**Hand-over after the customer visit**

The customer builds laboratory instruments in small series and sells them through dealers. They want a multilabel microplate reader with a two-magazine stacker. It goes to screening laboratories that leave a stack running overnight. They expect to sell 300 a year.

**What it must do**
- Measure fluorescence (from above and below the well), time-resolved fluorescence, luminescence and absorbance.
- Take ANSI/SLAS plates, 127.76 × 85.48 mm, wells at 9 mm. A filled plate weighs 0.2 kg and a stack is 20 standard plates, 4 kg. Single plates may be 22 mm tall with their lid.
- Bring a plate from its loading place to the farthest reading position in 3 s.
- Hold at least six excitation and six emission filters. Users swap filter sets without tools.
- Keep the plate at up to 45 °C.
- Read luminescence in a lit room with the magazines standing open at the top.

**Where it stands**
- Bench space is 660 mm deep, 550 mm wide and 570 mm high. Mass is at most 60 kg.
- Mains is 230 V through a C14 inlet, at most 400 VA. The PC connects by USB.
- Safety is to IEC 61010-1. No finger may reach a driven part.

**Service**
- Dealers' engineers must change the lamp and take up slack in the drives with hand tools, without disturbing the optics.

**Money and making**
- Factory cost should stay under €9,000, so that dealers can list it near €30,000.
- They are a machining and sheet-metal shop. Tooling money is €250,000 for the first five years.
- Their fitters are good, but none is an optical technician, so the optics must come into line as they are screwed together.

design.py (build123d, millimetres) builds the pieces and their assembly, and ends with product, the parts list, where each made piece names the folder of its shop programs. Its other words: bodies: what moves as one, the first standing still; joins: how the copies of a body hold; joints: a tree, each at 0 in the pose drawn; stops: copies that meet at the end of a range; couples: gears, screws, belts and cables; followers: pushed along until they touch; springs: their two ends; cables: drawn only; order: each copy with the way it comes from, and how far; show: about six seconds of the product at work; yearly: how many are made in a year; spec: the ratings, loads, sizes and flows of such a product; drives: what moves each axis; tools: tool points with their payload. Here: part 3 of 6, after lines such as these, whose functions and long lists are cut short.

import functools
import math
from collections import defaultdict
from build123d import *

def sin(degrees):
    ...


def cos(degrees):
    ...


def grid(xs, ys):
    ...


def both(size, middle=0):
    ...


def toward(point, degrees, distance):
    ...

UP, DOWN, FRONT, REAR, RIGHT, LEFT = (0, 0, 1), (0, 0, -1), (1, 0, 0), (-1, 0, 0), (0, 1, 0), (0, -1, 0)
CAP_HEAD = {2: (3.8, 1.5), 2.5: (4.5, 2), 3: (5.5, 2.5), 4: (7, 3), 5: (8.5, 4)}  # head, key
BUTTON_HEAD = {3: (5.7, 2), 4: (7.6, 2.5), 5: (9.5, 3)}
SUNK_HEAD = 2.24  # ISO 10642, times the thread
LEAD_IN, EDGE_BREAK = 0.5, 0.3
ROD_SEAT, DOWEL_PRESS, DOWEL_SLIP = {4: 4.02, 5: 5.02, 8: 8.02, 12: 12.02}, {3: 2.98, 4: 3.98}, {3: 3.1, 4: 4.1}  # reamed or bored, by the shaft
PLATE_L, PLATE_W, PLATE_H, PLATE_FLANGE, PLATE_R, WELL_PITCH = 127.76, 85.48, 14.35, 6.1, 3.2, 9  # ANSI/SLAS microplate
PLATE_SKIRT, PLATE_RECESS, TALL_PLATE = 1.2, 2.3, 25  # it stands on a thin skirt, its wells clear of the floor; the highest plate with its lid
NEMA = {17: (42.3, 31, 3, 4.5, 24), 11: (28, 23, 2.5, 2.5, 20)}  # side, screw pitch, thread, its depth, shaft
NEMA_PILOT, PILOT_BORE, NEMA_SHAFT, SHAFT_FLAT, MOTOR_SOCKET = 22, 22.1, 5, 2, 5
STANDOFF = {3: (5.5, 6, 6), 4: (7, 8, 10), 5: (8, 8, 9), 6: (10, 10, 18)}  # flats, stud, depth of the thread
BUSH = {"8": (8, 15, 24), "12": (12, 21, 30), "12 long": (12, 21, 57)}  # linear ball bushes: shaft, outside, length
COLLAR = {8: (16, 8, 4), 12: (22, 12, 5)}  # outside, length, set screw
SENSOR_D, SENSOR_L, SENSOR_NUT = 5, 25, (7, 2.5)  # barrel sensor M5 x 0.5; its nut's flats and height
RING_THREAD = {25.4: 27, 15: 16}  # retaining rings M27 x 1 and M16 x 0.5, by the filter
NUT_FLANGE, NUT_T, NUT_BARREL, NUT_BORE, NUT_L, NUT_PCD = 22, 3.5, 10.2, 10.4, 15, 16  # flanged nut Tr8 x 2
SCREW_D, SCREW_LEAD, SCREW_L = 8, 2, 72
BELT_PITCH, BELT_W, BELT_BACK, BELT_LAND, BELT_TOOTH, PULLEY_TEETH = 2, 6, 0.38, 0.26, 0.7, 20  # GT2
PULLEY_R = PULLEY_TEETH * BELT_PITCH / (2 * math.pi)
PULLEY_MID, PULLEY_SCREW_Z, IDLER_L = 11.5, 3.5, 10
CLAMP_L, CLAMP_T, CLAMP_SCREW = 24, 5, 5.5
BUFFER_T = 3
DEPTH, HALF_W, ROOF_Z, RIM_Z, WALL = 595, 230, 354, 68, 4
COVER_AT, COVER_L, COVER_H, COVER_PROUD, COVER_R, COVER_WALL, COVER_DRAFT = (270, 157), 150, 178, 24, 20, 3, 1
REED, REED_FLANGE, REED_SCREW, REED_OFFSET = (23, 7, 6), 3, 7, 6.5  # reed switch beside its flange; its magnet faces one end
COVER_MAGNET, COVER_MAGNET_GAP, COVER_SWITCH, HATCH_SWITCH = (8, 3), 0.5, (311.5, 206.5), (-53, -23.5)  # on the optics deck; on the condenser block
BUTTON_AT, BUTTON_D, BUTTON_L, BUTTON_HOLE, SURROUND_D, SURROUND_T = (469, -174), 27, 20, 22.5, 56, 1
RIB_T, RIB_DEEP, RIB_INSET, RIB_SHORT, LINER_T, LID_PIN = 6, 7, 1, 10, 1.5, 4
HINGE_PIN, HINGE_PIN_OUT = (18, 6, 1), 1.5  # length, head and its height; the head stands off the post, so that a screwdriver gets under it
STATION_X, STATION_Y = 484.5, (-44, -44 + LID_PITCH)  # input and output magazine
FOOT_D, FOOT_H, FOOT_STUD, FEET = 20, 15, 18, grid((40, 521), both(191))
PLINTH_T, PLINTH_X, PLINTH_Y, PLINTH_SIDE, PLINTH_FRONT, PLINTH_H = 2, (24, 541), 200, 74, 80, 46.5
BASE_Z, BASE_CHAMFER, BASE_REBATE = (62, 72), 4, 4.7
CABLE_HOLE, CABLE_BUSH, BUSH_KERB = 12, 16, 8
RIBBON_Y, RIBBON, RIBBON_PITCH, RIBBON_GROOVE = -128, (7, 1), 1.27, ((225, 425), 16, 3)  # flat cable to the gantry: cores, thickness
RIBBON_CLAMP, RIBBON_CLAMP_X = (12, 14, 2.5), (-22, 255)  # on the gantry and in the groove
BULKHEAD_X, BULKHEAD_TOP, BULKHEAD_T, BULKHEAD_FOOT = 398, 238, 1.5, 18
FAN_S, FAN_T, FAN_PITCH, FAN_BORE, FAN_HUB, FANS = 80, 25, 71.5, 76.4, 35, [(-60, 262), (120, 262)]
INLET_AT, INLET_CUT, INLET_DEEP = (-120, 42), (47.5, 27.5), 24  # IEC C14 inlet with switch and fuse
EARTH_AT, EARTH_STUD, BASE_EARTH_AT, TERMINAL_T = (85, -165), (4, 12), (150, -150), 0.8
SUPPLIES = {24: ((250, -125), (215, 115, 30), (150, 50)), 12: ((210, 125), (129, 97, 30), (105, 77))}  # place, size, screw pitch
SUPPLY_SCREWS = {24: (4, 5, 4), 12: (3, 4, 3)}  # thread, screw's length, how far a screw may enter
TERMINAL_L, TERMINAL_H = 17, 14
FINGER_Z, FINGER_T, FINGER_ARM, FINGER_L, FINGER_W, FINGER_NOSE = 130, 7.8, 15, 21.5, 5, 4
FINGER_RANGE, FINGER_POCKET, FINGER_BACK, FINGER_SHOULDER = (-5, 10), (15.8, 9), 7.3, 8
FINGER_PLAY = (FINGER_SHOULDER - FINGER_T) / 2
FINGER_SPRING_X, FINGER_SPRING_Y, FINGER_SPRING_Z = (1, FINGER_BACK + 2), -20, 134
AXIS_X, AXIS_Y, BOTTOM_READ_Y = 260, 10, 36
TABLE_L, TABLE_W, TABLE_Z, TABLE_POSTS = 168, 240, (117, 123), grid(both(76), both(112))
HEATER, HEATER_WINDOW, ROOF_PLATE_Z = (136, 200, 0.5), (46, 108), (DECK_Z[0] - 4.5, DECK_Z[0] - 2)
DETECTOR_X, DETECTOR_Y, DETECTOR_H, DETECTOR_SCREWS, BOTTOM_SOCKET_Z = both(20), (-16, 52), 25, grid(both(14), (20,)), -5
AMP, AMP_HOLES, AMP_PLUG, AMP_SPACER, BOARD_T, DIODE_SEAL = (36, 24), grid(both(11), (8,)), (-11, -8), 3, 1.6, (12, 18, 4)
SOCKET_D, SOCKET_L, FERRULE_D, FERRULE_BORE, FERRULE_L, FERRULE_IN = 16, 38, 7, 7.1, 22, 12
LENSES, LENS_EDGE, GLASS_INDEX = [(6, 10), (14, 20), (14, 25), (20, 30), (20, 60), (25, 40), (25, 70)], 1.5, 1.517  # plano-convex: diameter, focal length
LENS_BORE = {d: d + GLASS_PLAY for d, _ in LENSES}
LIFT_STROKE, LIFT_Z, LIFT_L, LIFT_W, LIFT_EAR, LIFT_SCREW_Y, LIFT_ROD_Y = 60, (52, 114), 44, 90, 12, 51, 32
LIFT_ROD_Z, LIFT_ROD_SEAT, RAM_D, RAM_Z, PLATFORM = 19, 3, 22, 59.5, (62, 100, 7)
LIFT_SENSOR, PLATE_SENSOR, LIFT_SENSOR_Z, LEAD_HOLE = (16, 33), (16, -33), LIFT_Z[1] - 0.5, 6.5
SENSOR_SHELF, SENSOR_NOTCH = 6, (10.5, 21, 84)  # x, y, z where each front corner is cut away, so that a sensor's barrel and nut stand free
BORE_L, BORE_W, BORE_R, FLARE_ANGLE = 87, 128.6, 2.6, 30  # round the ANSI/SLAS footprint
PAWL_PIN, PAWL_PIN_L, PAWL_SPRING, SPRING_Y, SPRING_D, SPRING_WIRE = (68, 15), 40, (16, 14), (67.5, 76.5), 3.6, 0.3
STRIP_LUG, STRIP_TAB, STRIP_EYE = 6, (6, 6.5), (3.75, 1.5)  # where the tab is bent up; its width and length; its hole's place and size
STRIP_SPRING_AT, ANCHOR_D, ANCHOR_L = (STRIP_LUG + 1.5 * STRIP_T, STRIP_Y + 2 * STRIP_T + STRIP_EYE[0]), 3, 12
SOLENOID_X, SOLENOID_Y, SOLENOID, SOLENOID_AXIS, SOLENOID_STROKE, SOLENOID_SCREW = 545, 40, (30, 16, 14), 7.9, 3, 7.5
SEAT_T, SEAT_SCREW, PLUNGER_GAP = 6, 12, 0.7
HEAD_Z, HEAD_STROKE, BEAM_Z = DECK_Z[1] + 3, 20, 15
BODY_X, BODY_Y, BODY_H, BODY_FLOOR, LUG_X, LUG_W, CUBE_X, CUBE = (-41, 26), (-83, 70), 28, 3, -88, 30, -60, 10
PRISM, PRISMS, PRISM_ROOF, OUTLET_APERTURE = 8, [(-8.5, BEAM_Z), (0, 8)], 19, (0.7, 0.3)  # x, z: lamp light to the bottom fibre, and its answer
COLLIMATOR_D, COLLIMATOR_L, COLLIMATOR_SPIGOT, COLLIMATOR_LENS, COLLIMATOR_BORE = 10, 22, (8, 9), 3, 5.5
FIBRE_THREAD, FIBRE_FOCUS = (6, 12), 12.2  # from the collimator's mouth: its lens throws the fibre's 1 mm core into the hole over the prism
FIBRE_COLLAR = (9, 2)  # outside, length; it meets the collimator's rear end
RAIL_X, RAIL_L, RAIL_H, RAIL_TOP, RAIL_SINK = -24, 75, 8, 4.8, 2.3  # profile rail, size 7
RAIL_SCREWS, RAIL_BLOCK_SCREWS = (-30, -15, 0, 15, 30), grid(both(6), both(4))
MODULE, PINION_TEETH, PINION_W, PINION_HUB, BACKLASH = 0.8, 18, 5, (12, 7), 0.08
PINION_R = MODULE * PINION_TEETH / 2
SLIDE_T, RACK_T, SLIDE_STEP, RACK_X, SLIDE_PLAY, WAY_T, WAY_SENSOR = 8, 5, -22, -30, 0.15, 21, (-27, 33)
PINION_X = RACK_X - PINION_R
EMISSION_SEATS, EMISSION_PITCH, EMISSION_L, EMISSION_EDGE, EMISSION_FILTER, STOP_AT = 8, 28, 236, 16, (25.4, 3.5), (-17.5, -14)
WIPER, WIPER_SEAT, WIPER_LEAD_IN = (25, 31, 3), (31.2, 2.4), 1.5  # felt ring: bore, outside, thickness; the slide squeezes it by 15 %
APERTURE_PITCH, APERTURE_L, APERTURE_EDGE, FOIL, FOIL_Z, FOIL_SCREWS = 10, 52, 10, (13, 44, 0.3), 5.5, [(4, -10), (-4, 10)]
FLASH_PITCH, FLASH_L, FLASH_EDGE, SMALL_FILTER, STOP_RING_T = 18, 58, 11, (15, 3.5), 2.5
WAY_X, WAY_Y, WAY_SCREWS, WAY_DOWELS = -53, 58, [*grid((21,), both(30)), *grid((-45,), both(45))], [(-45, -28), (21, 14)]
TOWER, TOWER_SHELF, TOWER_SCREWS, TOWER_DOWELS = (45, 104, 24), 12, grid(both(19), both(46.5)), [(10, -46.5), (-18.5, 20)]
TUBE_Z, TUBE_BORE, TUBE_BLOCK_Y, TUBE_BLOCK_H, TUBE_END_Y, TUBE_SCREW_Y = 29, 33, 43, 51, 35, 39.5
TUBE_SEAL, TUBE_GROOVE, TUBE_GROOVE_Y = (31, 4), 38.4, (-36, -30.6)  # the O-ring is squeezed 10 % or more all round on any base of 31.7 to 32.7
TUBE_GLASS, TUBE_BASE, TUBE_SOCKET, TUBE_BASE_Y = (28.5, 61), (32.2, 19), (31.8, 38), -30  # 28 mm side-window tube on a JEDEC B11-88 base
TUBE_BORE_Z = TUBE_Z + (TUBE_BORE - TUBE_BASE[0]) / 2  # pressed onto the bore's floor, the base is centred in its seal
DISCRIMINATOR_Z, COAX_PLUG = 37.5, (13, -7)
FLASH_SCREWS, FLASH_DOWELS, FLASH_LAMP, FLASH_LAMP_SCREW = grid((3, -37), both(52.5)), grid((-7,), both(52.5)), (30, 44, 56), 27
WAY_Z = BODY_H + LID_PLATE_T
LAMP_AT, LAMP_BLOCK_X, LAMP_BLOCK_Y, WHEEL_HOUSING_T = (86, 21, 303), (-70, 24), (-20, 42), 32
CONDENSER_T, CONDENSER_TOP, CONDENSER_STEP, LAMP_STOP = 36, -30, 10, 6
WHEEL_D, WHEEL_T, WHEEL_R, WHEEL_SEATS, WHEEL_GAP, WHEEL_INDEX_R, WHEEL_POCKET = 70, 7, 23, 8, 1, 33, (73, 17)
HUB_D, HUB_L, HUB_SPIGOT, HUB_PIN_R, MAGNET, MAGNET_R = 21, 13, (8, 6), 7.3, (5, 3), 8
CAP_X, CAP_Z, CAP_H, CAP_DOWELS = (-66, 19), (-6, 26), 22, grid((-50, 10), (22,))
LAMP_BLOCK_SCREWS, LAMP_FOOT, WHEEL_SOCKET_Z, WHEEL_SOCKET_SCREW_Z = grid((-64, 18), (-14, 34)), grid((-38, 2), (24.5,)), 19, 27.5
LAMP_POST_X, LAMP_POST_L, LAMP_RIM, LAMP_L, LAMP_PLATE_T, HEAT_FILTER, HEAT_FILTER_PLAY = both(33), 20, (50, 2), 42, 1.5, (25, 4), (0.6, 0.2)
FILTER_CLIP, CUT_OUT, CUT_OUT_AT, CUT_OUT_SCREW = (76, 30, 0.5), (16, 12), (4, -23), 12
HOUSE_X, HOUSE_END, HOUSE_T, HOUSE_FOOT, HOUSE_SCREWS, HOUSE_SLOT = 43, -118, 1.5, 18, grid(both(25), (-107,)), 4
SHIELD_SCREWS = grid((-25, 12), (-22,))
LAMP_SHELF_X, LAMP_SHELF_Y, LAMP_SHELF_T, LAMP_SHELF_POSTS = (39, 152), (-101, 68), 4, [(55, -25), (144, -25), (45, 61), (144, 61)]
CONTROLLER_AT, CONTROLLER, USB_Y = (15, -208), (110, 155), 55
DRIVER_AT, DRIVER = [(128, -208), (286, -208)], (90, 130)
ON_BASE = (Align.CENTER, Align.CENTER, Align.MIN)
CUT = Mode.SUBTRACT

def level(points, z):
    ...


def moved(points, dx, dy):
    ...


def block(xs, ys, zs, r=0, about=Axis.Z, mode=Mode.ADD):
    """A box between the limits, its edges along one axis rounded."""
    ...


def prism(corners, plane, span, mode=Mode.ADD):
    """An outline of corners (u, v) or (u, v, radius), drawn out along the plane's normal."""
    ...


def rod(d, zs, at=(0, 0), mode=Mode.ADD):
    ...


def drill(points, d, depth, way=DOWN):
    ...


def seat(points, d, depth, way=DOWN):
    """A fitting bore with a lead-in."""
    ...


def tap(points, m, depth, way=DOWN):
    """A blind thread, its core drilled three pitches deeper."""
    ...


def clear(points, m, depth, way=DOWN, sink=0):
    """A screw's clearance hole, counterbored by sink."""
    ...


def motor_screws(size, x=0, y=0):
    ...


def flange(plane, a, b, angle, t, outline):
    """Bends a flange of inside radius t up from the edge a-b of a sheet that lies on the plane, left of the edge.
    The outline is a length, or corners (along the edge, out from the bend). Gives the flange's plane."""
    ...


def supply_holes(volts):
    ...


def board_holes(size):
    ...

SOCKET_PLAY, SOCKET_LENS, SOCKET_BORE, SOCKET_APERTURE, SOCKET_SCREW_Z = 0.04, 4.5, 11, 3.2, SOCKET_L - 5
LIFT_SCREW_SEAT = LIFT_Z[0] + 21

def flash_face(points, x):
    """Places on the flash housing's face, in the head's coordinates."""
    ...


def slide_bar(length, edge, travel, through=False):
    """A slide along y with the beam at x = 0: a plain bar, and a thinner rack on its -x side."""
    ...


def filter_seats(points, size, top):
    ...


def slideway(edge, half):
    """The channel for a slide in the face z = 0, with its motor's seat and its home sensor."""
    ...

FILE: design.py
EMISSION_Y = [(k - (EMISSION_SEATS - 1) / 2) * EMISSION_PITCH for k in range(EMISSION_SEATS)]
APERTURE_Y, APERTURES = [(k - 1.5) * APERTURE_PITCH for k in range(4)], (4, 1.25)
FLASH_Y = [-FLASH_PITCH, 0, FLASH_PITCH]
RACK_LEAD_IN = [(RACK_X - MODULE, -EMISSION_L / 2), (RACK_X + 2 * MODULE, -EMISSION_L / 2), (RACK_X - MODULE, 8 * MODULE - EMISSION_L / 2)]  # tapers the first teeth


def make_emission_slide():
    with BuildPart() as slide:
        slide_bar(EMISSION_L, EMISSION_EDGE, EMISSION_Y[-1], through=True)
        prism(RACK_LEAD_IN, Plane.XY, (0, RACK_T), CUT)
        end = -EMISSION_L / 2
        for z, rise in ((0, WIPER_LEAD_IN), (SLIDE_T, -WIPER_LEAD_IN)):  # the end that goes in first slips between the wipers
            prism([(end, z), (end + WIPER_LEAD_IN, z), (end, z + rise)], Plane.YZ, (RACK_X - MODULE, EMISSION_EDGE), CUT)
        filter_seats(grid((0,), EMISSION_Y), EMISSION_FILTER, SLIDE_T)
        with BuildSketch(Plane.XY.offset(SLIDE_T)):  # groove for the stop screw, open at -y so that the slide pulls out through the side cover
            with Locations((STOP_AT[0], STOP_AT[1] + EMISSION_Y[-1] + 1.5 + end)):
                SlotOverall(EMISSION_L, 3.6, rotation=90)
        extrude(amount=-3, mode=CUT)
    return slide.part


def make_slide_wiper():
    bore, outside, t = WIPER
    with BuildPart() as ring:  # round the beam, over and under the emission slide: it shuts the case's light out of the channel's play
        rod(outside, (0, t))
        drill([(0, 0, 0)], bore, t, UP)
    return ring.part


def make_aperture_slide():
    with BuildPart() as slide:
        slide_bar(APERTURE_L, APERTURE_EDGE, APERTURE_Y[-1])
        drill(level(grid((0,), APERTURE_Y), SLIDE_T), 7, SLIDE_T)
        block(both(FOIL[0] / 2 + 0.1), both(FOIL[1] / 2 + 0.1), (FOIL_Z, SLIDE_T), 3, mode=CUT)
        drill(level(FOIL_SCREWS, FOIL_Z), 2, FOIL_Z)
    return slide.part


def make_aperture_foil():
    t = FOIL[2]
    with BuildPart() as foil:  # shutter, two holes with areas of 10 to 1, slot
        block(both(FOIL[0] / 2), both(FOIL[1] / 2), (0, t), 3)
        drill([(0, APERTURE_Y[1], t)], APERTURES[0], t)
        drill([(0, APERTURE_Y[2], t)], APERTURES[1], t)
        block(both(1.5), both(0.5, APERTURE_Y[3]), (0, t), mode=CUT)
        clear(level(FOIL_SCREWS, t), 2, t)
    return foil.part


def make_flash_slide():
    with BuildPart() as slide:
        slide_bar(FLASH_L, FLASH_EDGE, FLASH_PITCH)
        filter_seats(grid((0,), FLASH_Y), SMALL_FILTER, SLIDE_T)
    return slide.part


def make_pinion():
    base, tip, root, (hub, tall) = PINION_R * cos(20), PINION_R + MODULE, PINION_R - 1.25 * MODULE, PINION_HUB

    def involute(r):
        a = math.acos(min(base / r, 1))
        return math.degrees(math.tan(a) - a)

    def flank(r, turn, side):
        half = 90 / PINION_TEETH - math.degrees(BACKLASH / PINION_R / 2) + involute(PINION_R) - involute(r)
        return toward((0, 0), turn + side * half, r)

    with BuildPart() as pinion:
        with BuildSketch():
            with BuildLine():
                for turn in range(0, 360, 360 // PINION_TEETH):
                    for side in (-1, 1):
                        Line(flank(root, turn, side), flank(base, turn, side))
                        ThreePointArc(*[flank(r, turn, side) for r in (base, PINION_R, tip)])
                    Line(flank(tip, turn, -1), flank(tip, turn, 1))
                    Line(flank(root, turn, 1), flank(root, turn + 360 / PINION_TEETH, -1))
            make_face()
        extrude(amount=PINION_W)
        rod(hub, (PINION_W, PINION_W + tall))
        seat([(0, 0, PINION_W + tall)], ROD_SEAT[NEMA_SHAFT], PINION_W + tall)
        drill([(hub / 2, 0, PINION_W + tall / 2)], 3, hub / 2, REAR)
    return pinion.part


UPPER_LENS_Z, UPPER_WIPER_Z = 15.5, SLIDE_T + 2 * SLIDE_PLAY + WIPER_SEAT[1]


def make_emission_guide():
    with BuildPart() as guide:
        block((WAY_X, BODY_X[1]), both(WAY_Y), (0, WAY_T))
        slideway(EMISSION_EDGE, WAY_Y + 10)
        drill([(0, 0, 0)], WIPER_SEAT[0], UPPER_WIPER_Z, UP)
        drill([(0, 0, 0)], LENS_BORE[25], UPPER_LENS_Z, UP)
        drill([(0, 0, 0)], 22, WAY_T, UP)
        drill([(*STOP_AT, WAY_T)], 3, WAY_T)
        clear(level(WAY_SCREWS, WAY_T), 3, WAY_T, DOWN, 7)
        drill(level(WAY_DOWELS, 0), DOWEL_PRESS[3], 7, UP)
        tap(level(TOWER_SCREWS, WAY_T), 3, 6.5)
        drill(level(TOWER_DOWELS, WAY_T), DOWEL_SLIP[4], 6)
        tap([(x, y, z - WAY_Z) for x, y, z in flash_face(FLASH_SCREWS, BODY_X[1]) if z > WAY_Z], 3, 8, REAR)
    return guide.part


def make_lens_tower():
    h = TOWER[2]
    with BuildPart() as tower:
        block((-TOWER[0] / 2, BODY_X[1] - 0.1), both(TOWER[1] / 2), (0, h), 2)  # its front covers the flash pinion's bore
        block((-TOWER[0] / 2, -WAY_X), both(TOWER[1] / 2), (h - TOWER_SHELF, h), 2)  # it shuts the aperture slide's channel and the pinion's bore against light
        drill([(0, 0, h)], 20, h)
        clear(level(TOWER_SCREWS, h), 3, h)
        drill(level(TOWER_DOWELS, h), DOWEL_PRESS[4], h)
    return tower.part


def make_detector_housing(groove=True):
    x, y = TOWER[0] / 2, TOWER[1] / 2
    with BuildPart() as housing:  # turned half round on the tower, so that its motor stands at the front
        block((WAY_X, x), both(y), (0, WAY_T), 2)
        block(both(x), both(TUBE_BLOCK_Y), (WAY_T, TUBE_BLOCK_H))
        slideway(APERTURE_EDGE, APERTURE_L / 2 + APERTURE_Y[-1])
        drill([(0, -y, TUBE_BORE_Z)], TUBE_BORE, y + TUBE_END_Y, RIGHT)
        if groove:
            drill([(0, TUBE_GROOVE_Y[0], TUBE_Z)], TUBE_GROOVE, TUBE_GROOVE_Y[1] - TUBE_GROOVE_Y[0], RIGHT)
        tap([(u, TUBE_BLOCK_Y, DISCRIMINATOR_Z + v) for u, v in AMP_HOLES], 3, 7, LEFT)
        drill([(0, 0, 0)], 12, TUBE_Z, UP)
        drill([(0, -TUBE_SCREW_Y, TUBE_BLOCK_H)], 3, TUBE_BLOCK_H - TUBE_Z)  # outside the seal
        clear(level(TOWER_SCREWS, WAY_T), 3, WAY_T)
        drill([(-u, -v, 0) for u, v in TOWER_DOWELS], DOWEL_SLIP[4], 6, UP)
    return housing.part


FLASH_LENS_SEAT = 11.5


def make_flash_housing():
    with BuildPart() as housing:
        block((WAY_X, BEAM_Z), both(WAY_Y), (0, WAY_T), 2)
        slideway(FLASH_EDGE, FLASH_L / 2 + FLASH_PITCH)
        seat([(0, 0, WAY_T)], LENS_BORE[20], FLASH_LENS_SEAT)
        drill([(0, 0, WAY_T)], 17, WAY_T)
        clear(level(FLASH_SCREWS, WAY_T), 3, WAY_T, DOWN, 7)
        drill(level(FLASH_DOWELS, 0), DOWEL_SLIP[3], 7, UP)
        tap([(0, y, WAY_T) for y in both(FLASH_LAMP_SCREW)], 3, 8)
    return housing.part


# ---- Lamp unit

WHEEL_FILTERS = [toward((0, 0), 360 * k / WHEEL_SEATS, WHEEL_R) for k in range(WHEEL_SEATS)]
WHEEL_Z, WHEEL_MAGNETS = WHEEL_POCKET[1] - WHEEL_GAP - WHEEL_T, grid(both(MAGNET_R), (0,))


def make_filter_wheel():
    t = WHEEL_T
    with BuildPart() as wheel:  # two magnets hold it on its hub and a pin drives it; it pulls off by hand and lifts out through the hatch
        rod(WHEEL_D, (0, t))
        seat([(0, 0, t)], ROD_SEAT[HUB_SPIGOT[0]], t)
        drill([(0, HUB_PIN_R, t)], DOWEL_SLIP[3], t)
        drill(level(WHEEL_MAGNETS, t), MAGNET[0] + 0.1, MAGNET[1])
        filter_seats(WHEEL_FILTERS, SMALL_FILTER, t)
        with Locations(Location((0, 0, 0), (0, 0, 180 + 180 / WHEEL_SEATS))):  # index notch
            block((WHEEL_D / 2 - 4, WHEEL_D), both(5), (t / 2, t), 3, mode=CUT)
    return wheel.part


def make_wheel_hub():
    spigot, tall = HUB_SPIGOT
    with BuildPart() as hub:
        rod(HUB_D, (0, HUB_L))
        rod(spigot - SOCKET_PLAY, (-tall, 0))
        chamfer(hub.edges().group_by(Axis.Z)[0], LEAD_IN)
        drill([(0, 0, HUB_L)], ROD_SEAT[NEMA_SHAFT], HUB_L + tall)
        drill([(0, HUB_PIN_R, 0)], DOWEL_PRESS[3], HUB_L, UP)
        drill([(0, -HUB_D / 2, HUB_L / 2)], 3, HUB_D / 2, RIGHT)
    return hub.part

def make_wheel_housing():
    t, (top, bottom), (wide, deep) = WHEEL_HOUSING_T, LAMP_BLOCK_Y, WHEEL_POCKET
    with BuildPart() as housing:  # the wheel's pocket is open at the top, under the cap
        block(LAMP_BLOCK_X, LAMP_BLOCK_Y, (0, t), 1.5)
        drill([(-WHEEL_R, 0, 0)], wide, deep, UP)
        block(both(wide / 2, -WHEEL_R), (top, 0), (0, deep), mode=CUT)
        seat([(-WHEEL_R, 0, t)], PILOT_BORE, t)
        clear(level(motor_screws(11, -WHEEL_R), deep), 2.5, t, UP, t - deep - 10)
        seat([(0, 0, t)], SOCKET_D, t - WHEEL_SOCKET_Z)
        drill([(0, 0, t)], 12, t)
        drill([(0, top, WHEEL_SOCKET_SCREW_Z)], 3, -top, RIGHT)
        drill([(-WHEEL_R - WHEEL_INDEX_R, 0, t)], SENSOR_D, t - deep)
        tap(level(LAMP_BLOCK_SCREWS, 0), 4, 12, UP)
        tap([(x, bottom, z) for x, z in LAMP_FOOT], 4, 10, LEFT)
        drill([(x, top, z) for x, z in CAP_DOWELS], DOWEL_PRESS[3], 7, RIGHT)
    return housing.part


def make_wheel_cap():
    top, (wide, deep) = LAMP_BLOCK_Y[0], WHEEL_POCKET
    with BuildPart() as cap:
        block(CAP_X, (top - CAP_H, top), CAP_Z, 3, Axis.Y)
        block(both(wide / 2, -WHEEL_R), (-wide / 2, top), (0, deep), 5.5, Axis.Y, CUT)
        drill([(x, top, z) for x, z in CAP_DOWELS], DOWEL_SLIP[3] + 0.1, 7, LEFT)
    return cap.part


CUT_OUT_SCREWS = [(HOUSE_X, y, CUT_OUT_AT[1]) for y in both(CUT_OUT_SCREW, CUT_OUT_AT[0])]


def make_condenser_block():
    t, xs, (top, bottom) = CONDENSER_T, (LAMP_BLOCK_X[0], HOUSE_X), LAMP_BLOCK_Y
    with BuildPart() as condenser:
        block(xs, (CONDENSER_TOP, bottom), (-t, 0), 1.5)
        block(xs, (CONDENSER_TOP, top), (-CONDENSER_STEP, 0), mode=CUT)  # seat for the wheel's cap
        seat([(0, 0, 0)], LENS_BORE[14], SOCKET_LENS)
        drill([(0, 0, 0)], 12, 26)
        drill([(0, 0, 0)], LAMP_STOP, t)  # stray-light stop in the lamp's focus
        drill([(0, 0, -t)], *(size + play for size, play in zip(HEAT_FILTER, HEAT_FILTER_PLAY)), UP)  # the heat filter lies loose, free to grow
        drill([(0, 0, -t)], 20, t - 27.5, UP)
        clear(level(LAMP_BLOCK_SCREWS, -t), 4, t, UP, 6)
        tap([(x, 0, -t) for x in LAMP_POST_X], 4, 9, UP)
        tap([(x, CONDENSER_TOP, z) for x, z in SHIELD_SCREWS], 4, 9, RIGHT)
        tap(CUT_OUT_SCREWS, 3, 7, REAR)
        tap([(HATCH_SWITCH[0], CONDENSER_TOP, z) for z in both(REED_SCREW, HATCH_SWITCH[1])], 3, 7, RIGHT)
    return condenser.part


def make_filter_clip():
    length, wide, t = FILTER_CLIP
    with BuildPart() as clip:  # under the lamp's posts, over the heat filter's rim
        block(both(length / 2), both(wide / 2), (0, t), 8)
        drill([(0, 0, t)], HEAT_FILTER[0] - 3, t)
        clear([(x, 0, t) for x in LAMP_POST_X], 4, t)
    return clip.part


def make_lamp_plate():
    t, r = LAMP_PLATE_T, LAMP_RIM[0] / 2 - 1.5
    with BuildPart() as plate:  # two of these hold the rim of a 50 mm reflector lamp, which lifts out when their screws are slackened
        block(both(39), (-29, 20), (0, t), 5)
        drill([(0, 0, t)], 2 * r, t)
        block(both(r), (0, 2 * r), (0, t), mode=CUT)
        clear([(x, 0, t) for x in LAMP_POST_X], 4, t)
    return plate.part


HOUSE_PLANE = Plane.XY.offset(HOUSE_END)


def make_lamp_house():
    t, top, floor = HOUSE_T, CONDENSER_TOP, LAMP_BLOCK_Y[1]
    x, low = HOUSE_X - 2 * t, floor - 2 * t
    high, long = low - top, -CONDENSER_T - 0.3 - HOUSE_END - 2 * t
    with BuildPart() as house:  # end wall, sides and foot; the shelf is its floor and the shield its lid
        block(both(x), (top, low), (HOUSE_END, HOUSE_END + t))
        side = [(0, 0), (high, 0), (high, 2 * t), (high + 2 * t, 2 * t), (high + 2 * t, long), (0, long)]
        flange(HOUSE_PLANE, (-x, low), (-x, top), 90, t, side)
        flange(HOUSE_PLANE, (x, top), (x, low), 90, t, [(high - u, v) for u, v in side[::-1]])
        flange(HOUSE_PLANE, (x - t, low), (t - x, low), 90, t, HOUSE_FOOT - 2 * t)
        clear([(u, floor, z) for u, z in HOUSE_SCREWS], 4, t, LEFT)
        drill([(0, 0, HOUSE_END)], CABLE_HOLE + 2, t, UP)
        with BuildSketch(Plane.YZ.offset(-HOUSE_X)):  # the fan draws air through these slots, too narrow for a finger
            with Locations(*grid(range(-16, 36, 8), ((HOUSE_END - CONDENSER_T) / 2,))):
                SlotOverall(56, HOUSE_SLOT, rotation=90)
        extrude(amount=t, mode=CUT)
        with BuildSketch(HOUSE_PLANE):
            with Locations(*grid((0,), (-22, -14, 14, 22, 30))):
                SlotOverall(60, HOUSE_SLOT)
        extrude(amount=t, mode=CUT)
    return house.part


def make_lamp_shield():
    t = LAMP_PLATE_T
    with BuildPart() as shield:  # the house's lid: it keeps the lamp's heat from the hatch, and fingers from the lamp
        block(both(HOUSE_X), (HOUSE_END, -CONDENSER_STEP - 2), (0, t), 2)
        clear(level(SHIELD_SCREWS, t), 4, t)
    return shield.part


LAMP_FEET, HOUSE_FEET = moved(LAMP_FOOT, *LAMP_AT[:2]), moved(HOUSE_SCREWS, *LAMP_AT[:2])


def make_lamp_shelf():
    t = LAMP_SHELF_T
    with BuildPart() as shelf:
        block(LAMP_SHELF_X, LAMP_SHELF_Y, (0, t), 4)
        clear(level(LAMP_SHELF_POSTS, t), 5, t)
        clear(level(LAMP_FEET, t), 4, t)
        drill(level(HOUSE_FEET, t), 4, t)
    return shelf.part


# ---- Boards

def bare_board(xs, ys, holes):
    with BuildPart() as board:
        block(xs, ys, (0, BOARD_T))
        drill(level(holes, BOARD_T), 3.2, BOARD_T)
    return board.part


def make_controller_board():
    return bare_board((0, CONTROLLER[0]), (0, CONTROLLER[1]), board_holes(CONTROLLER))


def make_driver_board():
    return bare_board((0, DRIVER[0]), (0, DRIVER[1]), board_holes(DRIVER))


def make_amplifier_board():
    return bare_board(both(AMP[0] / 2), both(AMP[1] / 2), AMP_HOLES)


def make_discriminator_board():
    return bare_board(both(AMP[0] / 2), both(AMP[1] / 2), AMP_HOLES)


# ---- Bought parts, modelled simply

def hexagon(flats):
    return [toward((0, 0), 60 * k, flats / 2 / cos(30)) for k in range(6)]


def dome(d, z, high):
    """A spherical cap on the plane at z."""
    with BuildSketch(Plane.XZ) as section:
        with BuildLine():
            Polyline((0, z + high), (0, z), (d / 2, z))
            TangentArc((0, z + high), (d / 2, z), tangent=(1, 0))
        make_face()
    revolve(section.sketch)


@functools.cache
def cap_screw(m, length):
    head, key = CAP_HEAD[m]
    with BuildPart() as screw:
        rod(m, (-length, 0))
        rod(head, (0, m))
        prism(hexagon(key), Plane.XY, (0.45 * m, m), CUT)
    return screw.part


@functools.cache
def button_screw(m, length):
    head, key = BUTTON_HEAD[m]
    with BuildPart() as screw:
        rod(m, (-length, 0))
        dome(head, 0, 0.62 * m)
        block(both(m), both(m), (0.55 * m, m), mode=CUT)
        prism(hexagon(key), Plane.XY, (0.2 * m, m), CUT)
    return screw.part


@functools.cache
def pan_screw(m, length):
    with BuildPart() as screw:
        rod(m, (-length, 0))
        rod(1.9 * m, (0, 0.35 * m))
        dome(1.9 * m, 0.35 * m, 0.4 * m)
        for sizes in ((0.45 * m, 0.1 * m), (0.1 * m, 0.45 * m)):
            block(both(sizes[0]), both(sizes[1]), (0.3 * m, m), mode=CUT)
    return screw.part


@functools.cache
def countersunk_screw(m, length):
    head = SUNK_HEAD * m
    with BuildPart() as screw:
        rod(m, (-length, 0))
        Cone(m / 2, head / 2, (head - m) / 2, align=(Align.CENTER, Align.CENTER, Align.MAX))
        prism(hexagon(0.6 * m), Plane.XY, (-0.45 * m, 0), CUT)
    return screw.part


@functools.cache
def set_screw(m, length):
    with BuildPart() as screw:
        rod(m, (-length, 0))
        chamfer(screw.edges().group_by(Axis.Z)[0], 0.12 * m)
        prism(hexagon(m / 2), Plane.XY, (-m / 2, 0), CUT)
    return screw.part


@functools.cache
def headed(d, length, head, high, key, shoulder=0):
    """A screw with a flat head of its own size, and a shoulder above z = 0 if it has one."""
    with BuildPart() as screw:
        rod(d, (-length, 0))
        if shoulder:
            rod(d + 1, (0, shoulder))
        rod(head, (shoulder, shoulder + high))
        chamfer(screw.edges().group_by(Axis.Z)[-1], 0.4)
        prism(hexagon(key), Plane.XY, (shoulder + high - 2, shoulder + high), CUT)
    return screw.part


@functools.cache
def thumb_screw():
    with BuildPart() as screw:
        rod(3, (-COVER_PROUD - WALL, 0))
        rod(6, (0, 3))
        rod(12, (3, 9))
        chamfer(screw.edges().group_by(Axis.Z)[-1], 0.8)
    return screw.part


@functools.cache
def pin(d, length, tapped=0):
    """A dowel or a ground shaft, with a thread in each end if it is tapped."""
    with BuildPart() as shaft:
        rod(d, (0, length))
        chamfer(shaft.edges().filter_by(GeomType.CIRCLE), min(d / 10, LEAD_IN))
        if tapped:
            drill([(0, 0, 0)], tapped, 3 * tapped, UP)
            drill([(0, 0, length)], tapped, 3 * tapped)
    return shaft.part


@functools.cache
def hinge_pin():
    length, head, high = HINGE_PIN
    with BuildPart() as shaft:
        rod(LID_PIN, (0, length))
        chamfer(shaft.edges().group_by(Axis.Z)[-1], LEAD_IN)
        rod(head, (-high, 0))
    return shaft.part


@functools.cache
def fibre_end():
    outside, length = FIBRE_COLLAR
    with BuildPart() as end:  # its collar sets the fibre's distance from the lens
        add(pin(FIBRE_THREAD[0], FERRULE_L))
        rod(outside, (COLLIMATOR_L - FIBRE_FOCUS, COLLIMATOR_L - FIBRE_FOCUS + length))
    return end.part


@functools.cache
def spring_anchor():
    with BuildPart() as post:
        add(pin(ANCHOR_D, ANCHOR_L))
        drill([(-ANCHOR_D, 0, STRIP_SPRING_AT[1] - BORE_W / 2)], STRIP_EYE[1], 2 * ANCHOR_D, FRONT)
    return post.part


@functools.cache
def sleeve(bore, outside, length):
    with BuildPart() as ring:
        rod(outside, (min(length, 0), max(length, 0)))
        rod(bore, (0, length), mode=CUT)
    return ring.part


@functools.cache
def ball_bush(size):
    shaft, outside, length = BUSH[size]
    with BuildPart() as bush:
        rod(outside, (0, length))
        chamfer(bush.edges().filter_by(GeomType.CIRCLE), 0.4)
        drill([(0, 0, 0)], shaft + 0.02, length, UP)
    return bush.part


@functools.cache
def collar(d):
    outside, length, m = COLLAR[d]
    with BuildPart() as ring:
        add(sleeve(d + 0.02, outside, length))
        drill([(0, 0, length / 2)], m, outside, FRONT)
    return ring.part


@functools.cache
def nut(m, flats, high):
    with BuildPart() as hex_nut:
        prism(hexagon(flats), Plane.XY, (0, high))
        drill([(0, 0, 0)], m, high, UP)
    return hex_nut.part


@functools.cache
def standoff(m, length):
    flats, stud, deep = STANDOFF[m]
    with BuildPart() as post:
        prism(hexagon(flats), Plane.XY, (0, length))
        rod(m, (-stud, 0))
        drill([(0, 0, length)], m, deep)
    return post.part


@functools.cache
def rubber_foot():
    with BuildPart() as foot:
        Cone(FOOT_D / 2 - 1.5, FOOT_D / 2, FOOT_H, align=(Align.CENTER, Align.CENTER, Align.MAX))
        fillet(foot.edges().group_by(Axis.Z)[0], 1.5)
        rod(6, (0, FOOT_STUD))
    return foot.part


@functools.cache
def buffer():
    with BuildPart() as pad:
        Cone(4.2, 5, BUFFER_T, align=(Align.CENTER, Align.CENTER, Align.MAX))
    return pad.part


@functools.cache
def grommet():
    with BuildPart() as ring:
        rod(CABLE_HOLE + 6, (-BULKHEAD_T - 2, 2))
        rod(CABLE_HOLE + 6, (-BULKHEAD_T, 0), mode=CUT)
        rod(CABLE_HOLE + 2, (-BULKHEAD_T, 0))
        drill([(0, 0, 2)], CABLE_HOLE - 2, BULKHEAD_T + 4)
    return ring.part


@functools.cache
def cable_bush(kerb=2):
    length = BASE_Z[1] - BASE_Z[0]
    with BuildPart() as bush:
        rod(CABLE_BUSH + 4, (0, kerb))
        rod(CABLE_BUSH - 0.1, (-length, 0))
        drill([(0, 0, kerb)], CABLE_HOLE, length + kerb)
    return bush.part


@functools.cache
def ribbon_clamp():
    length, wide, high = RIBBON_CLAMP
    with BuildPart() as clamp:
        block(both(length / 2), both(wide / 2), (0, high), 1)
        block(both(length), both(RIBBON[0] * RIBBON_PITCH / 2 + 0.5), both(RIBBON[1] / 2 + 0.1, high / 2), mode=CUT)
    return clamp.part


def o_ring():
    bore, cord = TUBE_SEAL
    with BuildPart() as ring:
        Torus((bore + cord) / 2, cord / 2)
    return ring.part


def cut_out():
    d, high = CUT_OUT
    with BuildPart() as switch:
        block(both(4), both(CUT_OUT_SCREW + 4), (0, 0.6), 3)
        rod(d, (0, high))
        block(both(d / 2 - 2), both(2.4), (high, high + 1))  # its two tabs
        clear([(0, y, 0.6) for y in both(CUT_OUT_SCREW)], 3, 0.6)
    return switch.part


@functools.cache
def reed_switch():
    length, wide, high = REED
    with BuildPart() as switch:
        block(both(length / 2), both(wide / 2), (0, REED_FLANGE))
        block(both(length / 2), both(wide / 2, wide), (0, high))
        clear([(x, 0, 0) for x in both(REED_SCREW)], 3, REED_FLANGE, UP)
    return switch.part


@functools.cache
def stepper(size, length, bore=NEMA_SHAFT):
    side, _, m, deep, _ = NEMA[size]
    with BuildPart() as motor:
        block(both(side / 2), both(side / 2), (-length, 0))
        chamfer(motor.edges().filter_by(Axis.Z), side / 10)
        rod(NEMA_PILOT, (0, 2))
        drill([(0, 0, 2)], bore + 0.2, 10)
        drill(level(motor_screws(size), 0), m, deep)
        block(both(7), (-side / 2, 5 - side / 2), both(2.5, MOTOR_SOCKET - length), mode=CUT)  # socket for the leads
    return motor.part


@functools.cache
def motor_shaft(d, length, flat=0):
    with BuildPart() as shaft:
        rod(d, (-7.8, length))
        chamfer(shaft.edges().group_by(Axis.Z)[-1], d / 16)
        if flat:
            block((SHAFT_FLAT, d), both(d), (length - flat, length), mode=CUT)
    return shaft.part


@functools.cache
def flanged_nut():
    with BuildPart() as lead_nut:
        rod(NUT_FLANGE, (-NUT_T, 0))
        rod(NUT_BARREL, (0, NUT_L - NUT_T))
        drill([(0, 0, -NUT_T)], SCREW_D + 0.1, NUT_L, UP)
        drill([(x, 0, 0) for x in both(NUT_PCD / 2)], 3.5, NUT_T)
    return lead_nut.part


def toothed_ring(z):
    """The teeth of a GT2 pulley between its flanges, about the height z."""
    land = PULLEY_R - BELT_LAND
    shape = ((0.7, land), (0.5, land - BELT_TOOTH - 0.05))
    half = [(math.degrees(u / PULLEY_R), r) for u, r in shape]
    groove = [(-a, r) for a, r in half] + half[::-1]
    prism([toward((0, 0), (k + 0.5) * 360 / PULLEY_TEETH + a, r) for k in range(PULLEY_TEETH) for a, r in groove], Plane.XY, both(3.5, z))
    for side in (-1, 1):
        rod(16, (z + side * 3.5, z + side * 4.5))


@functools.cache
def pulley():
    with BuildPart() as wheel:
        toothed_ring(PULLEY_MID)
        rod(16, (0, PULLEY_MID - 4.5))
        drill([(0, 0, 0)], NEMA_SHAFT, 16, UP)
        drill([(8, 0, PULLEY_SCREW_Z)], 3, 8, REAR)
    return wheel.part


@functools.cache
def idler():
    with BuildPart() as wheel:
        toothed_ring(IDLER_L / 2)
        drill([(0, 0, 0)], 8.1, IDLER_L, UP)
    return wheel.part


def belt(span):
    """A GT2 loop round two pulleys, the first at the origin and the second on +x."""
    lap = span + math.pi * PULLEY_R

    def along(s, h):
        s %= 2 * lap
        if s >= lap:
            x, y = along(s - lap, h)
            return span - x, -y
        return (s, PULLEY_R + h) if s < span else toward((span, 0), 90 - math.degrees((s - span) / PULLEY_R), PULLEY_R + h)

    tooth = ((-0.65, 0), (-0.4, BELT_TOOTH), (0.4, BELT_TOOTH), (0.65, 0))
    with BuildPart() as loop:
        with BuildSketch():
            with Locations((span / 2, 0)):
                SlotCenterToCenter(span, 2 * (PULLEY_R + BELT_BACK))
            Polygon(*[along((k + 0.5) * BELT_PITCH + u, -BELT_LAND - deep) for k in range(round(2 * lap / BELT_PITCH)) for u, deep in tooth][::-1], align=None, mode=CUT)
        extrude(amount=BELT_W / 2, both=True)
    return loop.part


@functools.cache
def belt_clamp():
    with BuildPart() as clamp:  # its teeth, which mesh with the belt's, are left undrawn
        block(both(CLAMP_L / 2), both(CLAMP_SCREW + 3), (0, CLAMP_T))
        block(both(CLAMP_L), both(BELT_W / 2 + 0.2), (0, BELT_BACK + BELT_LAND + BELT_TOOTH), mode=CUT)
        clear([(0, y, CLAMP_T) for y in both(CLAMP_SCREW)], 3, CLAMP_T)
    return clamp.part


def rail():
    with BuildPart() as track:
        block(both(3.5), both(RAIL_L / 2), (0, RAIL_TOP))
        clear([(0, y, RAIL_TOP) for y in RAIL_SCREWS], 2, RAIL_TOP, DOWN, RAIL_SINK)
    return track.part


def rail_carriage():
    with BuildPart() as runner:
        block(both(8.5), both(11.25), (1.5, RAIL_H))
        block(both(3.55), both(12), (0, RAIL_TOP + 0.1), mode=CUT)
        drill(level(RAIL_BLOCK_SCREWS, RAIL_H), 2, 2.5)
    return runner.part


@functools.cache
def sensor():
    with BuildPart() as barrel:  # it looks along -z
        rod(SENSOR_D, (0, SENSOR_L))
        chamfer(barrel.edges().filter_by(GeomType.CIRCLE), 0.4)
    return barrel.part


def microplate():
    with BuildPart() as plate:
        block(both(PLATE_W / 2), both(PLATE_L / 2), (0, PLATE_FLANGE), PLATE_R)
        block(both(PLATE_W / 2 - 1.5), both(PLATE_L / 2 - 1.5), (PLATE_FLANGE, PLATE_H), 2)
        block(both(PLATE_W / 2 - PLATE_SKIRT), both(PLATE_L / 2 - PLATE_SKIRT), (0, PLATE_RECESS), PLATE_R - PLATE_SKIRT, mode=CUT)
        drill([((row - 3.5) * WELL_PITCH, (column - 5.5) * WELL_PITCH, PLATE_H) for row in range(8) for column in range(12)], 6.8, 11)
    return plate.part


@functools.cache
def solenoid():
    length, width, high = SOLENOID
    with BuildPart() as frame:
        block(both(width / 2), both(length / 2), (0, high), 1, Axis.X)
        drill([(0, length / 2, SOLENOID_AXIS)], 4.2, length, LEFT)
        drill([(0, y, 0) for y in both(SOLENOID_SCREW)], 3, 3, UP)
    return frame.part


@functools.cache
def solenoid_plunger():
    tip, tail = PAWL_PIN[0] - 1.5 - PLUNGER_GAP - SOLENOID_Y, -SOLENOID[0] / 2 - SOLENOID_STROKE
    with BuildPart() as plunger:  # along z, which points at the pawl's pin
        rod(4, (tail, tip))
        rod(8, (tail - 2, tail))
    return plunger.part


@functools.cache
def fan_frame():
    with BuildPart() as frame:
        block(both(FAN_S / 2), both(FAN_S / 2), (0, FAN_T), 4)
        drill([(0, 0, 0)], FAN_BORE, FAN_T, UP)
        for arm in ((FAN_BORE / 2 + 0.5, 1.5), (1.5, FAN_BORE / 2 + 0.5)):
            block(both(arm[0]), both(arm[1]), (0, 3))
        rod(FAN_HUB, (0, 3))
        rod(8, (3, 14))
        drill(level(grid(both(FAN_PITCH / 2), both(FAN_PITCH / 2)), 0), 4.3, FAN_T, UP)
    return frame.part


@functools.cache
def fan_rotor():
    with BuildPart() as rotor:
        rod(FAN_HUB, (3.2, FAN_T - 1))
        with Locations(*[Rotation(0, 0, 360 * k / 7) * Location((26, 0, 14), (40, 0, 0)) for k in range(7)]):
            Box(21, 20, 1.2)
        drill([(0, 0, 0)], 8.1, 14.2, UP)
    return rotor.part


def supply(volts):
    (length, width, high), (m, _, deep) = SUPPLIES[volts][1], SUPPLY_SCREWS[volts]
    with BuildPart() as case:  # terminals at -x
        block(both(length / 2), both(width / 2), (0, high))
        block((-length / 2, TERMINAL_L - length / 2), both(width / 2 - 1), (TERMINAL_H, high), mode=CUT)
        drill(level(supply_holes(volts), 0), m, deep, UP)
    return case.part


def mains_inlet():
    x, y = INLET_CUT[0] / 2 - 0.1, INLET_CUT[1] / 2 - 0.1
    with BuildPart() as inlet:
        block(both(x + 2), both(y + 1.8), (0, 3), 2)
        block(both(x), both(y), (-INLET_DEEP, 0), 2)
        for side in (-1, 1):  # snaps behind the panel
            prism([(side * y, -PLINTH_T), (side * (y + 0.6), -PLINTH_T), (side * y, -PLINTH_T - 5)], Plane.YZ, both(5))
        block((-22, -5), both(12), (-12, 3), 3, mode=CUT)
        for at in ((-11.5, -7), (-15.5, 0), (-11.5, 7)):
            block(both(2, at[0]), both(1, at[1]), (-12, 0))
        block((-3, 4), both(12), (3, 3.5))  # fuse drawer
        prism([(9, 3), (21, 3), (21, 6.5), (9, 4)], Plane.XZ, both(8))  # rocker
    return inlet.part


def ring_terminal():
    with BuildPart() as terminal:
        rod(8, (0, TERMINAL_T))
        block((0, 16), both(2), (0, TERMINAL_T))
        block((8, 16), both(2), (TERMINAL_T, 4))
        drill([(0, 0, 0)], 4.3, 1, UP)
    return terminal.part


def load_button():
    with BuildPart() as button:
        rod(BUTTON_D, (0, 2))
        chamfer(button.edges().group_by(Axis.Z)[-1], 1)
        rod(22, (-BUTTON_L, 0))
    return button.part


@functools.cache
def disc(d, t):
    with BuildPart() as glass:
        rod(d, (0, t))
    return glass.part


@functools.cache
def slab(x, y, t):
    with BuildPart() as glass:
        block(both(x / 2), both(y / 2), (0, t))
    return glass.part


@functools.cache
def lens(d, focal_length):
    radius = (GLASS_INDEX - 1) * focal_length
    with BuildPart() as glass:
        rod(d, (0, LENS_EDGE))
        dome(d, LENS_EDGE, radius - math.sqrt(radius ** 2 - d ** 2 / 4))
    return glass.part


@functools.cache
def mirror_prism():
    half = PRISM / 2
    with BuildPart() as glass:  # its mirror turns light between +y and +z
        prism([(-half, -half), (half, -half), (-half, half)], Plane.YZ, both(half))
    return glass.part


@functools.cache
def stop_ring(d):
    with BuildPart() as ring:
        add(sleeve(round(d - 3), RING_THREAD[d], STOP_RING_T))
        block(both(d), both(0.5), (STOP_RING_T - 0.8, STOP_RING_T), mode=CUT)  # slots for its key
    return ring.part


@functools.cache
def foil_heater():
    with BuildPart() as foil:
        add(slab(*HEATER))
        block(both(HEATER_WINDOW[0] / 2), both(HEATER_WINDOW[1] / 2), (0, HEATER[2]), 2, mode=CUT)
    return foil.part


def halogen_lamp():
    rim, t = LAMP_RIM
    with BuildPart() as lamp:  # it shines along -z
        rod(rim, (0, t))
        with Locations((0, 0, t)):
            Cone(rim / 2 - 1.6, 9, LAMP_L - 14, align=ON_BASE)
        block(both(8), both(5), (t + LAMP_L - 14, LAMP_L))
        Cone(rim / 2 - 3, 6, LAMP_L - 16, align=ON_BASE, mode=CUT)
        rod(7, (10, LAMP_L - 15))
    return lamp.part


def photomultiplier():
    with BuildPart() as tube:  # its base, and the socket with the divider and high-voltage supply, lie below z = 0
        rod(TUBE_GLASS[0], (0, TUBE_GLASS[1]))
        fillet(tube.edges().group_by(Axis.Z)[-1], 6)
        rod(TUBE_BASE[0], (-TUBE_BASE[1], 0))
        rod(TUBE_SOCKET[0], (-TUBE_BASE[1] - TUBE_SOCKET[1], -TUBE_BASE[1]))
    return tube.part


def flash_lamp():
    x, y, length = FLASH_LAMP
    with BuildPart() as module:
        block(both(x / 2), both(y / 2), (0, length), 2)
        block(both(x / 2), both(FLASH_LAMP_SCREW + 5), (0, 3), 2)
        drill([(0, 0, 0)], 16, 2, UP)
        clear([(0, s, 3) for s in both(FLASH_LAMP_SCREW)], 3, 3)
    return module.part


# ---- Assembly. Each unit is built on a bench of its own, in its own coordinates.
# Screws and sensors are set with medium threadlocker. Screws enter the supplies, solenoids and motors as far as their makers allow.

ENDS = (("left", -1), ("right", 1))
PLACES, BODIES = defaultdict(list), defaultdict(list)
JOINS, JOINTS, STOPS, COUPLES, FOLLOWERS, SPRINGS, DRIVES = [], [], [], [], [], [], []


def listed(vector):
    return [round(v, 4) + 0 for v in vector]


def spot(point, z=UP, x=None):
    return Plane(origin=point, x_dir=x, z_dir=z).location


def spots(points, z=UP):
    return [spot(p, z) for p in points]


def against(way):
    return tuple(-Vector(way))


def turn(degrees):
    return Rotation(0, 0, degrees)


class Unit:
    """Records where each copy stands, the body that carries it and the step that brings it."""

    def __init__(self, name, frame=Location(), body="frame"):
        self.name, self.frame, self.body, self.steps = name, frame, body, []

    def part(self, name, place=Location(), body=None):
        return Unit(name, self.frame * place, body or self.body)

    def face(self, place):
        """The same unit, measured from one of its faces."""
        view = self.part(self.name, place)
        view.steps = self.steps
        return view

    def point(self, point):
        return listed((self.frame * Pos(*point)).position)

    def way(self, way):
        return listed(Vector(self.point(way)) - self.frame.position)

    def copy(self, piece, place, body=None):
        PLACES[piece].append(self.frame * place)
        name = f"{piece}-{len(PLACES[piece])}"
        BODIES[body or self.body].append(name)
        return name

    def step(self, names, way, travel=60, **more):
        motion = {"from": self.way(way), "travel": travel} if self.steps and not more else more
        self.steps.append({"put": names, **motion})

    def put(self, piece, *places, way=None, travel=60, body=None, **joins):
        """Brings copies from the way of their own z axis, unless told another; joins are given as glue=copy."""
        names = [self.copy(piece, place, body) for place in places or [Location()]]
        self.step(names, way or Plane(places[0] if places else Location()).z_dir, travel)
        JOINS.extend([name, other, kind] for kind, other in joins.items() for name in names)
        return names[0] if len(names) == 1 else names

    def fit(self, unit, way=UP, travel=150, **more):
        self.steps.append({"group": unit.name, "steps": unit.steps})
        self.step([f"@{unit.name}"], way, travel, **more)

    def screws(self, kind, m, length, points, way=DOWN, body=None, **joins):
        return self.put(f"{kind} screw M{m}x{length}", *spots(points, against(way)), travel=length + 8, body=body, **joins)

    def joint(self, name, kind, moves, at, axis, span=None, **more):
        JOINTS.append({"name": name, "type": kind, "on": self.body, "moves": moves, "at": self.point(at), "axis": self.way(axis),
                       **({"range": list(span)} if span else {}), **more})

    def pair(self, fixed, moving, place, body, way, moved_by=Location(), travel=90):
        """The two parts of a bought unit."""
        names = [self.copy(fixed, place), self.copy(moving, place * moved_by, body)]
        self.step(names, way, travel)
        return names

    def motor(self, axis, piece, place, rated, speed, shaft_turn=0):
        """A stepper that comes from behind its flange; rated (half its stall force) and speed hold at the axis that it drives."""
        plane = Plane(place)
        names = self.pair(piece, f"{piece} shaft", place, f"{axis} rotor", -plane.z_dir, turn(shaft_turn))
        self.joint(f"{axis} motor", "hinge", f"{axis} rotor", plane.origin, plane.z_dir)
        DRIVES.append({"joint": axis, "by": names, "rated": rated, "peak": 2 * rated, "speed": speed})
        return names[1]


def stops(joint, span, *pairs):
    STOPS.extend({"joint": joint, "at": at, "between": pair} for at, pair in zip(span, pairs))


def screw_couple(axis, screw, lead_nut, sense):
    COUPLES.append({"follows": f"{axis} motor", "drive": axis, "ratio": sense * 360 / SCREW_LEAD, "between": [screw, lead_nut]})


def belt_idler(unit, axis, at, run, z, floor):
    """It stands on a plate whose top is at floor."""
    low = z - IDLER_L / 2
    unit.put(f"Spacer M5x{low - floor:g}", Pos(*at, floor))
    free_wheel = unit.pair("Idler bearing", "Idler", spot((*at, low), UP, run), f"{axis} idler", UP, travel=25)[1]
    unit.screws("Cap", 5, 16 if low - floor < 5 else 25, [(*at, low + IDLER_L)])
    unit.joint(f"{axis} idler", "hinge", f"{axis} idler", (*at, z), UP)
    return free_wheel


def belt_drive(unit, axis, pulley_at, run, free_wheel, z, clamp_at, clamp_way, carried):
    """Pulley, belt and clamp of one plate axis."""
    run = Vector(run)
    wheel = unit.put("Pulley", spot((*pulley_at, z - PULLEY_MID), UP, run), travel=25, body=f"{axis} rotor")
    unit.screws("Set", 3, 5, [Vector(*pulley_at, z - PULLEY_MID + PULLEY_SCREW_Z) + run * (SHAFT_FLAT + 5)], -run, f"{axis} rotor")
    loop = unit.copy(f"{axis[-1]} belt", spot((*pulley_at, z), UP, run))
    unit.step([loop], UP, in_place="wound")  # the endless belt is laid over both wheels and tensioned by moving the idler
    clamp = unit.put("Belt clamp", spot((*clamp_at, z), clamp_way, run), way=clamp_way, travel=4, body=carried)
    unit.screws("Cap", 3, 10, [Vector(*clamp_at, h) + Vector(clamp_way) * CLAMP_T for h in both(CLAMP_SCREW, z)], against(clamp_way), carried)
    COUPLES.append({"follows": f"{axis} motor", "drive": axis, "ratio": math.degrees(Vector(clamp_way).cross(run).Z / -PULLEY_R), "between": [wheel, clamp], "belt": loop})
    COUPLES.append({"follows": f"{axis} idler", "drive": f"{axis} motor", "between": [free_wheel, wheel], "belt": loop})


def fix_collar(unit, d, point, outward, body=None, way=UP):
    _, length, m = COLLAR[d]
    name = unit.put(f"Collar {d}", spot(point, UP, outward), way=way, travel=140, body=body)
    unit.screws("Set", m, m, [Vector(point) + (0, 0, length / 2) + Vector(outward) * (d / 2 + m)], against(outward), body)
    return name


def fix_sensors(unit, deep, *places, **motion):
    """The thread sets each sensor's gap, and a nut locks it on the face that lies deep behind its tip."""
    unit.put("Sensor", *places, **motion)
    unit.put("Sensor nut", *[place * Pos(0, 0, deep) for place in places], travel=SENSOR_L - deep + 2)


def fix_reed_switch(unit, place):
    face = unit.face(place)
    face.put("Cover switch", travel=20)
    face.screws("Button", 3, 8, [(x, 0, REED_FLANGE) for x in both(REED_SCREW)])


def guide_socket(unit, name, place, outlet=False):
    socket = unit.part(name, place)
    tube = socket.put("Guide socket")
    socket.put("Lens 14 f20" if outlet else "Lens 14 f25", spot((0, 0, SOCKET_LENS), DOWN), glue=tube)
    if outlet:
        socket.put("Outlet aperture", Pos(0, 0, SOCKET_L - FERRULE_IN), glue=tube)
    socket.put("Ferrule", Pos(0, 0, SOCKET_L - FERRULE_IN + outlet * OUTLET_APERTURE[1]))
    socket.screws("Set", 3, 4, [(FERRULE_D / 2 + 4, 0, SOCKET_SCREW_Z)], REAR)
    unit.fit(socket, Plane(place).z_dir, 50)


def amplifier(unit, place, port=None, piece="Amplifier board"):
    """A small board on the face z = 0 of the place"""
    face = unit.face(place)
    if port:
        face.put("Diode seal", spot((0, 0, 0), DOWN), travel=10, glue=port)
    face.put("Spacer M3x3", *spots(level(AMP_HOLES, -AMP_SPACER)), way=DOWN, travel=10)
    face.put(piece, Pos(0, 0, -AMP_SPACER - BOARD_T), way=DOWN, travel=15)
    face.screws("Cap", 3, 10, level(AMP_HOLES, -AMP_SPACER - BOARD_T), UP)


def filters(unit, size, points, top):
    kind = "Large" if size == EMISSION_FILTER else "Small"
    unit.put(f"{kind} filter", *spots(level(points, top - STOP_RING_T - size[1])))
    unit.put(f"{kind} stop ring", *spots(level(points, top - STOP_RING_T)))


def rack_drive(housing, axis, slide, offset, span, piece, rated, speed, facing=0, **more):
    """Motor, pinion and home sensor on a slide's housing."""
    drive, turned = housing.part(f"{axis} drive"), math.degrees(offset / PINION_R)
    drive.motor(axis, piece, spot((PINION_X, 0, WAY_T), DOWN, (cos(facing), sin(facing), 0)), rated, speed, facing - turned)
    hub = drive.face(Pos(PINION_X, 0, SLIDE_PLAY) * turn(turned))
    pinion = hub.put("Pinion", way=DOWN, body=f"{axis} rotor")
    hub.screws("Set", 3, 4, [(SHAFT_FLAT + 4, 0, PINION_W + PINION_HUB[1] / 2)], REAR, f"{axis} rotor")
    housing.fit(drive, UP, 40)
    housing.screws("Cap", 2.5, 12, level(motor_screws(11, PINION_X), WAY_T - 10), UP)
    fix_sensors(housing, WAY_T - RACK_T - 1, Pos(*WAY_SENSOR, RACK_T + 1) * turn(90))
    housing.joint(axis, "slide", axis, (0, offset, SLIDE_T / 2), RIGHT, span, **more)
    COUPLES.append({"follows": f"{axis} motor", "drive": axis, "ratio": -math.degrees(1 / PINION_R), "between": [pinion, slide]})

def build_lift(n, y):
    axis, top = f"lift {n}", LIFT_Z[1]
    lift = Unit(axis, Pos(STATION_X, y))
    body = lift.put("Lift body")
    rods = grid((0,), both(LIFT_ROD_Y))
    lift.put("Ball bush 8", *spots(level(rods, top - BUSH["8"][2])), glue=body)
    screw = lift.motor(axis, "Screw motor", Pos(0, 0, LIFT_Z[0]) * turn(-90), 110, 40)
    lift.screws("Cap", 3, 25, level(motor_screws(17), LIFT_SCREW_SEAT))
    for piece, at in (("Sensor", LIFT_SENSOR), ("Plate sensor", PLATE_SENSOR)):  # one finds the platform at home, the other a plate seated in the nest
        lift.put(piece, spot((*at, LIFT_SENSOR_Z), DOWN), way=UP)
        under = top - SENSOR_SHELF
        lift.step([lift.copy("Sensor nut", spot((*at, under), DOWN, RIGHT))], DOWN, path=[[0, 0, LIFT_SENSOR_Z - SENSOR_L - 0.5 - under], [LIFT_L / 2, 0, 0]])
    ram = lift.part(f"ram {n}", body=axis)
    ram.put("Lift ram")
    lead_nut = ram.put("Lead nut", Pos(0, 0, RAM_Z), way=DOWN)
    ram.screws("Button", 3, 10, [(x, 0, RAM_Z - NUT_T) for x in both(NUT_PCD / 2)], UP)
    platform = ram.put("Lift platform", Pos(0, 0, top))
    ram.screws("Cap", 3, 10, [(x, 0, top + PLATFORM[2] - 3.5) for x in both(NUT_PCD / 2)])
    ram.put("Lift rod", *spots(level(rods, LIFT_ROD_Z)), way=DOWN)
    ram.screws("Countersunk", 4, 12, level(rods, top + PLATFORM[2]))
    lift.fit(ram)
    collars = [fix_collar(lift, 8, (*at, LIFT_ROD_Z), FRONT, axis, DOWN) for at in rods]
    lift.joint(axis, "slide", axis, (0, 0, top), UP, (0, LIFT_STROKE))
    stops(axis, (0, LIFT_STROKE), [platform, body], [collars[0], body])
    screw_couple(axis, screw, lead_nut, -1)
    return lift


def build_table():
    low, top = TABLE_Z
    table = Unit("measuring table", Pos(AXIS_X, AXIS_Y))
    plate = table.put("Support plate")
    table.put("Foil heater", Pos(0, 0, low - HEATER[2]), way=DOWN, glue=plate)
    detector = table.part("absorbance detector", Pos(0, 0, low))
    holder = detector.put("Detector block")
    detector.put("Lens 14 f25", Pos(0, 0, -8), Pos(0, BOTTOM_READ_Y, BOTTOM_SOCKET_Z + 1), glue=holder)
    detector.put("Window", Pos(0, 0, -2.5), glue=holder)
    amplifier(detector, Pos(0, 0, -DETECTOR_H), holder)
    guide_socket(detector, "bottom lens", spot((0, BOTTOM_READ_Y, BOTTOM_SOCKET_Z), DOWN, FRONT))
    detector.screws("Set", 3, 12, [(SOCKET_D / 2 + 11.98, BOTTOM_READ_Y, -DETECTOR_H / 2)], REAR)
    table.fit(detector, DOWN, 40)
    table.screws("Countersunk", 3, 12, level(DETECTOR_SCREWS, top))
    return table


def fit_finger(pivot):
    ends = [(x, FINGER_SPRING_Y, FINGER_SPRING_Z) for x in FINGER_SPRING_X]
    spring = pivot.put("Finger spring", spot(ends[0], FRONT), travel=20)
    finger = pivot.put("Clamp finger", Pos(0, 0, FINGER_Z + FINGER_PLAY), way=FRONT, body="finger")
    pivot.put("Finger screw", Pos(0, 0, FINGER_Z))
    # The range ends on the plate's corner. Without a plate the finger closes 4 degrees more, onto the carrier
    pivot.joint("finger", "hinge", "finger", (0, 0, FINGER_Z), UP, FINGER_RANGE)
    stops("finger", FINGER_RANGE[1:], [finger, "Microplate-1"])
    SPRINGS.append({"copy": spring, "from": [pivot.body, pivot.point(ends[0])], "to": ["finger", pivot.point(ends[1])]})
    FOLLOWERS.append({"joint": "finger", "between": [finger, "Front wall-1"], "toward": 1})
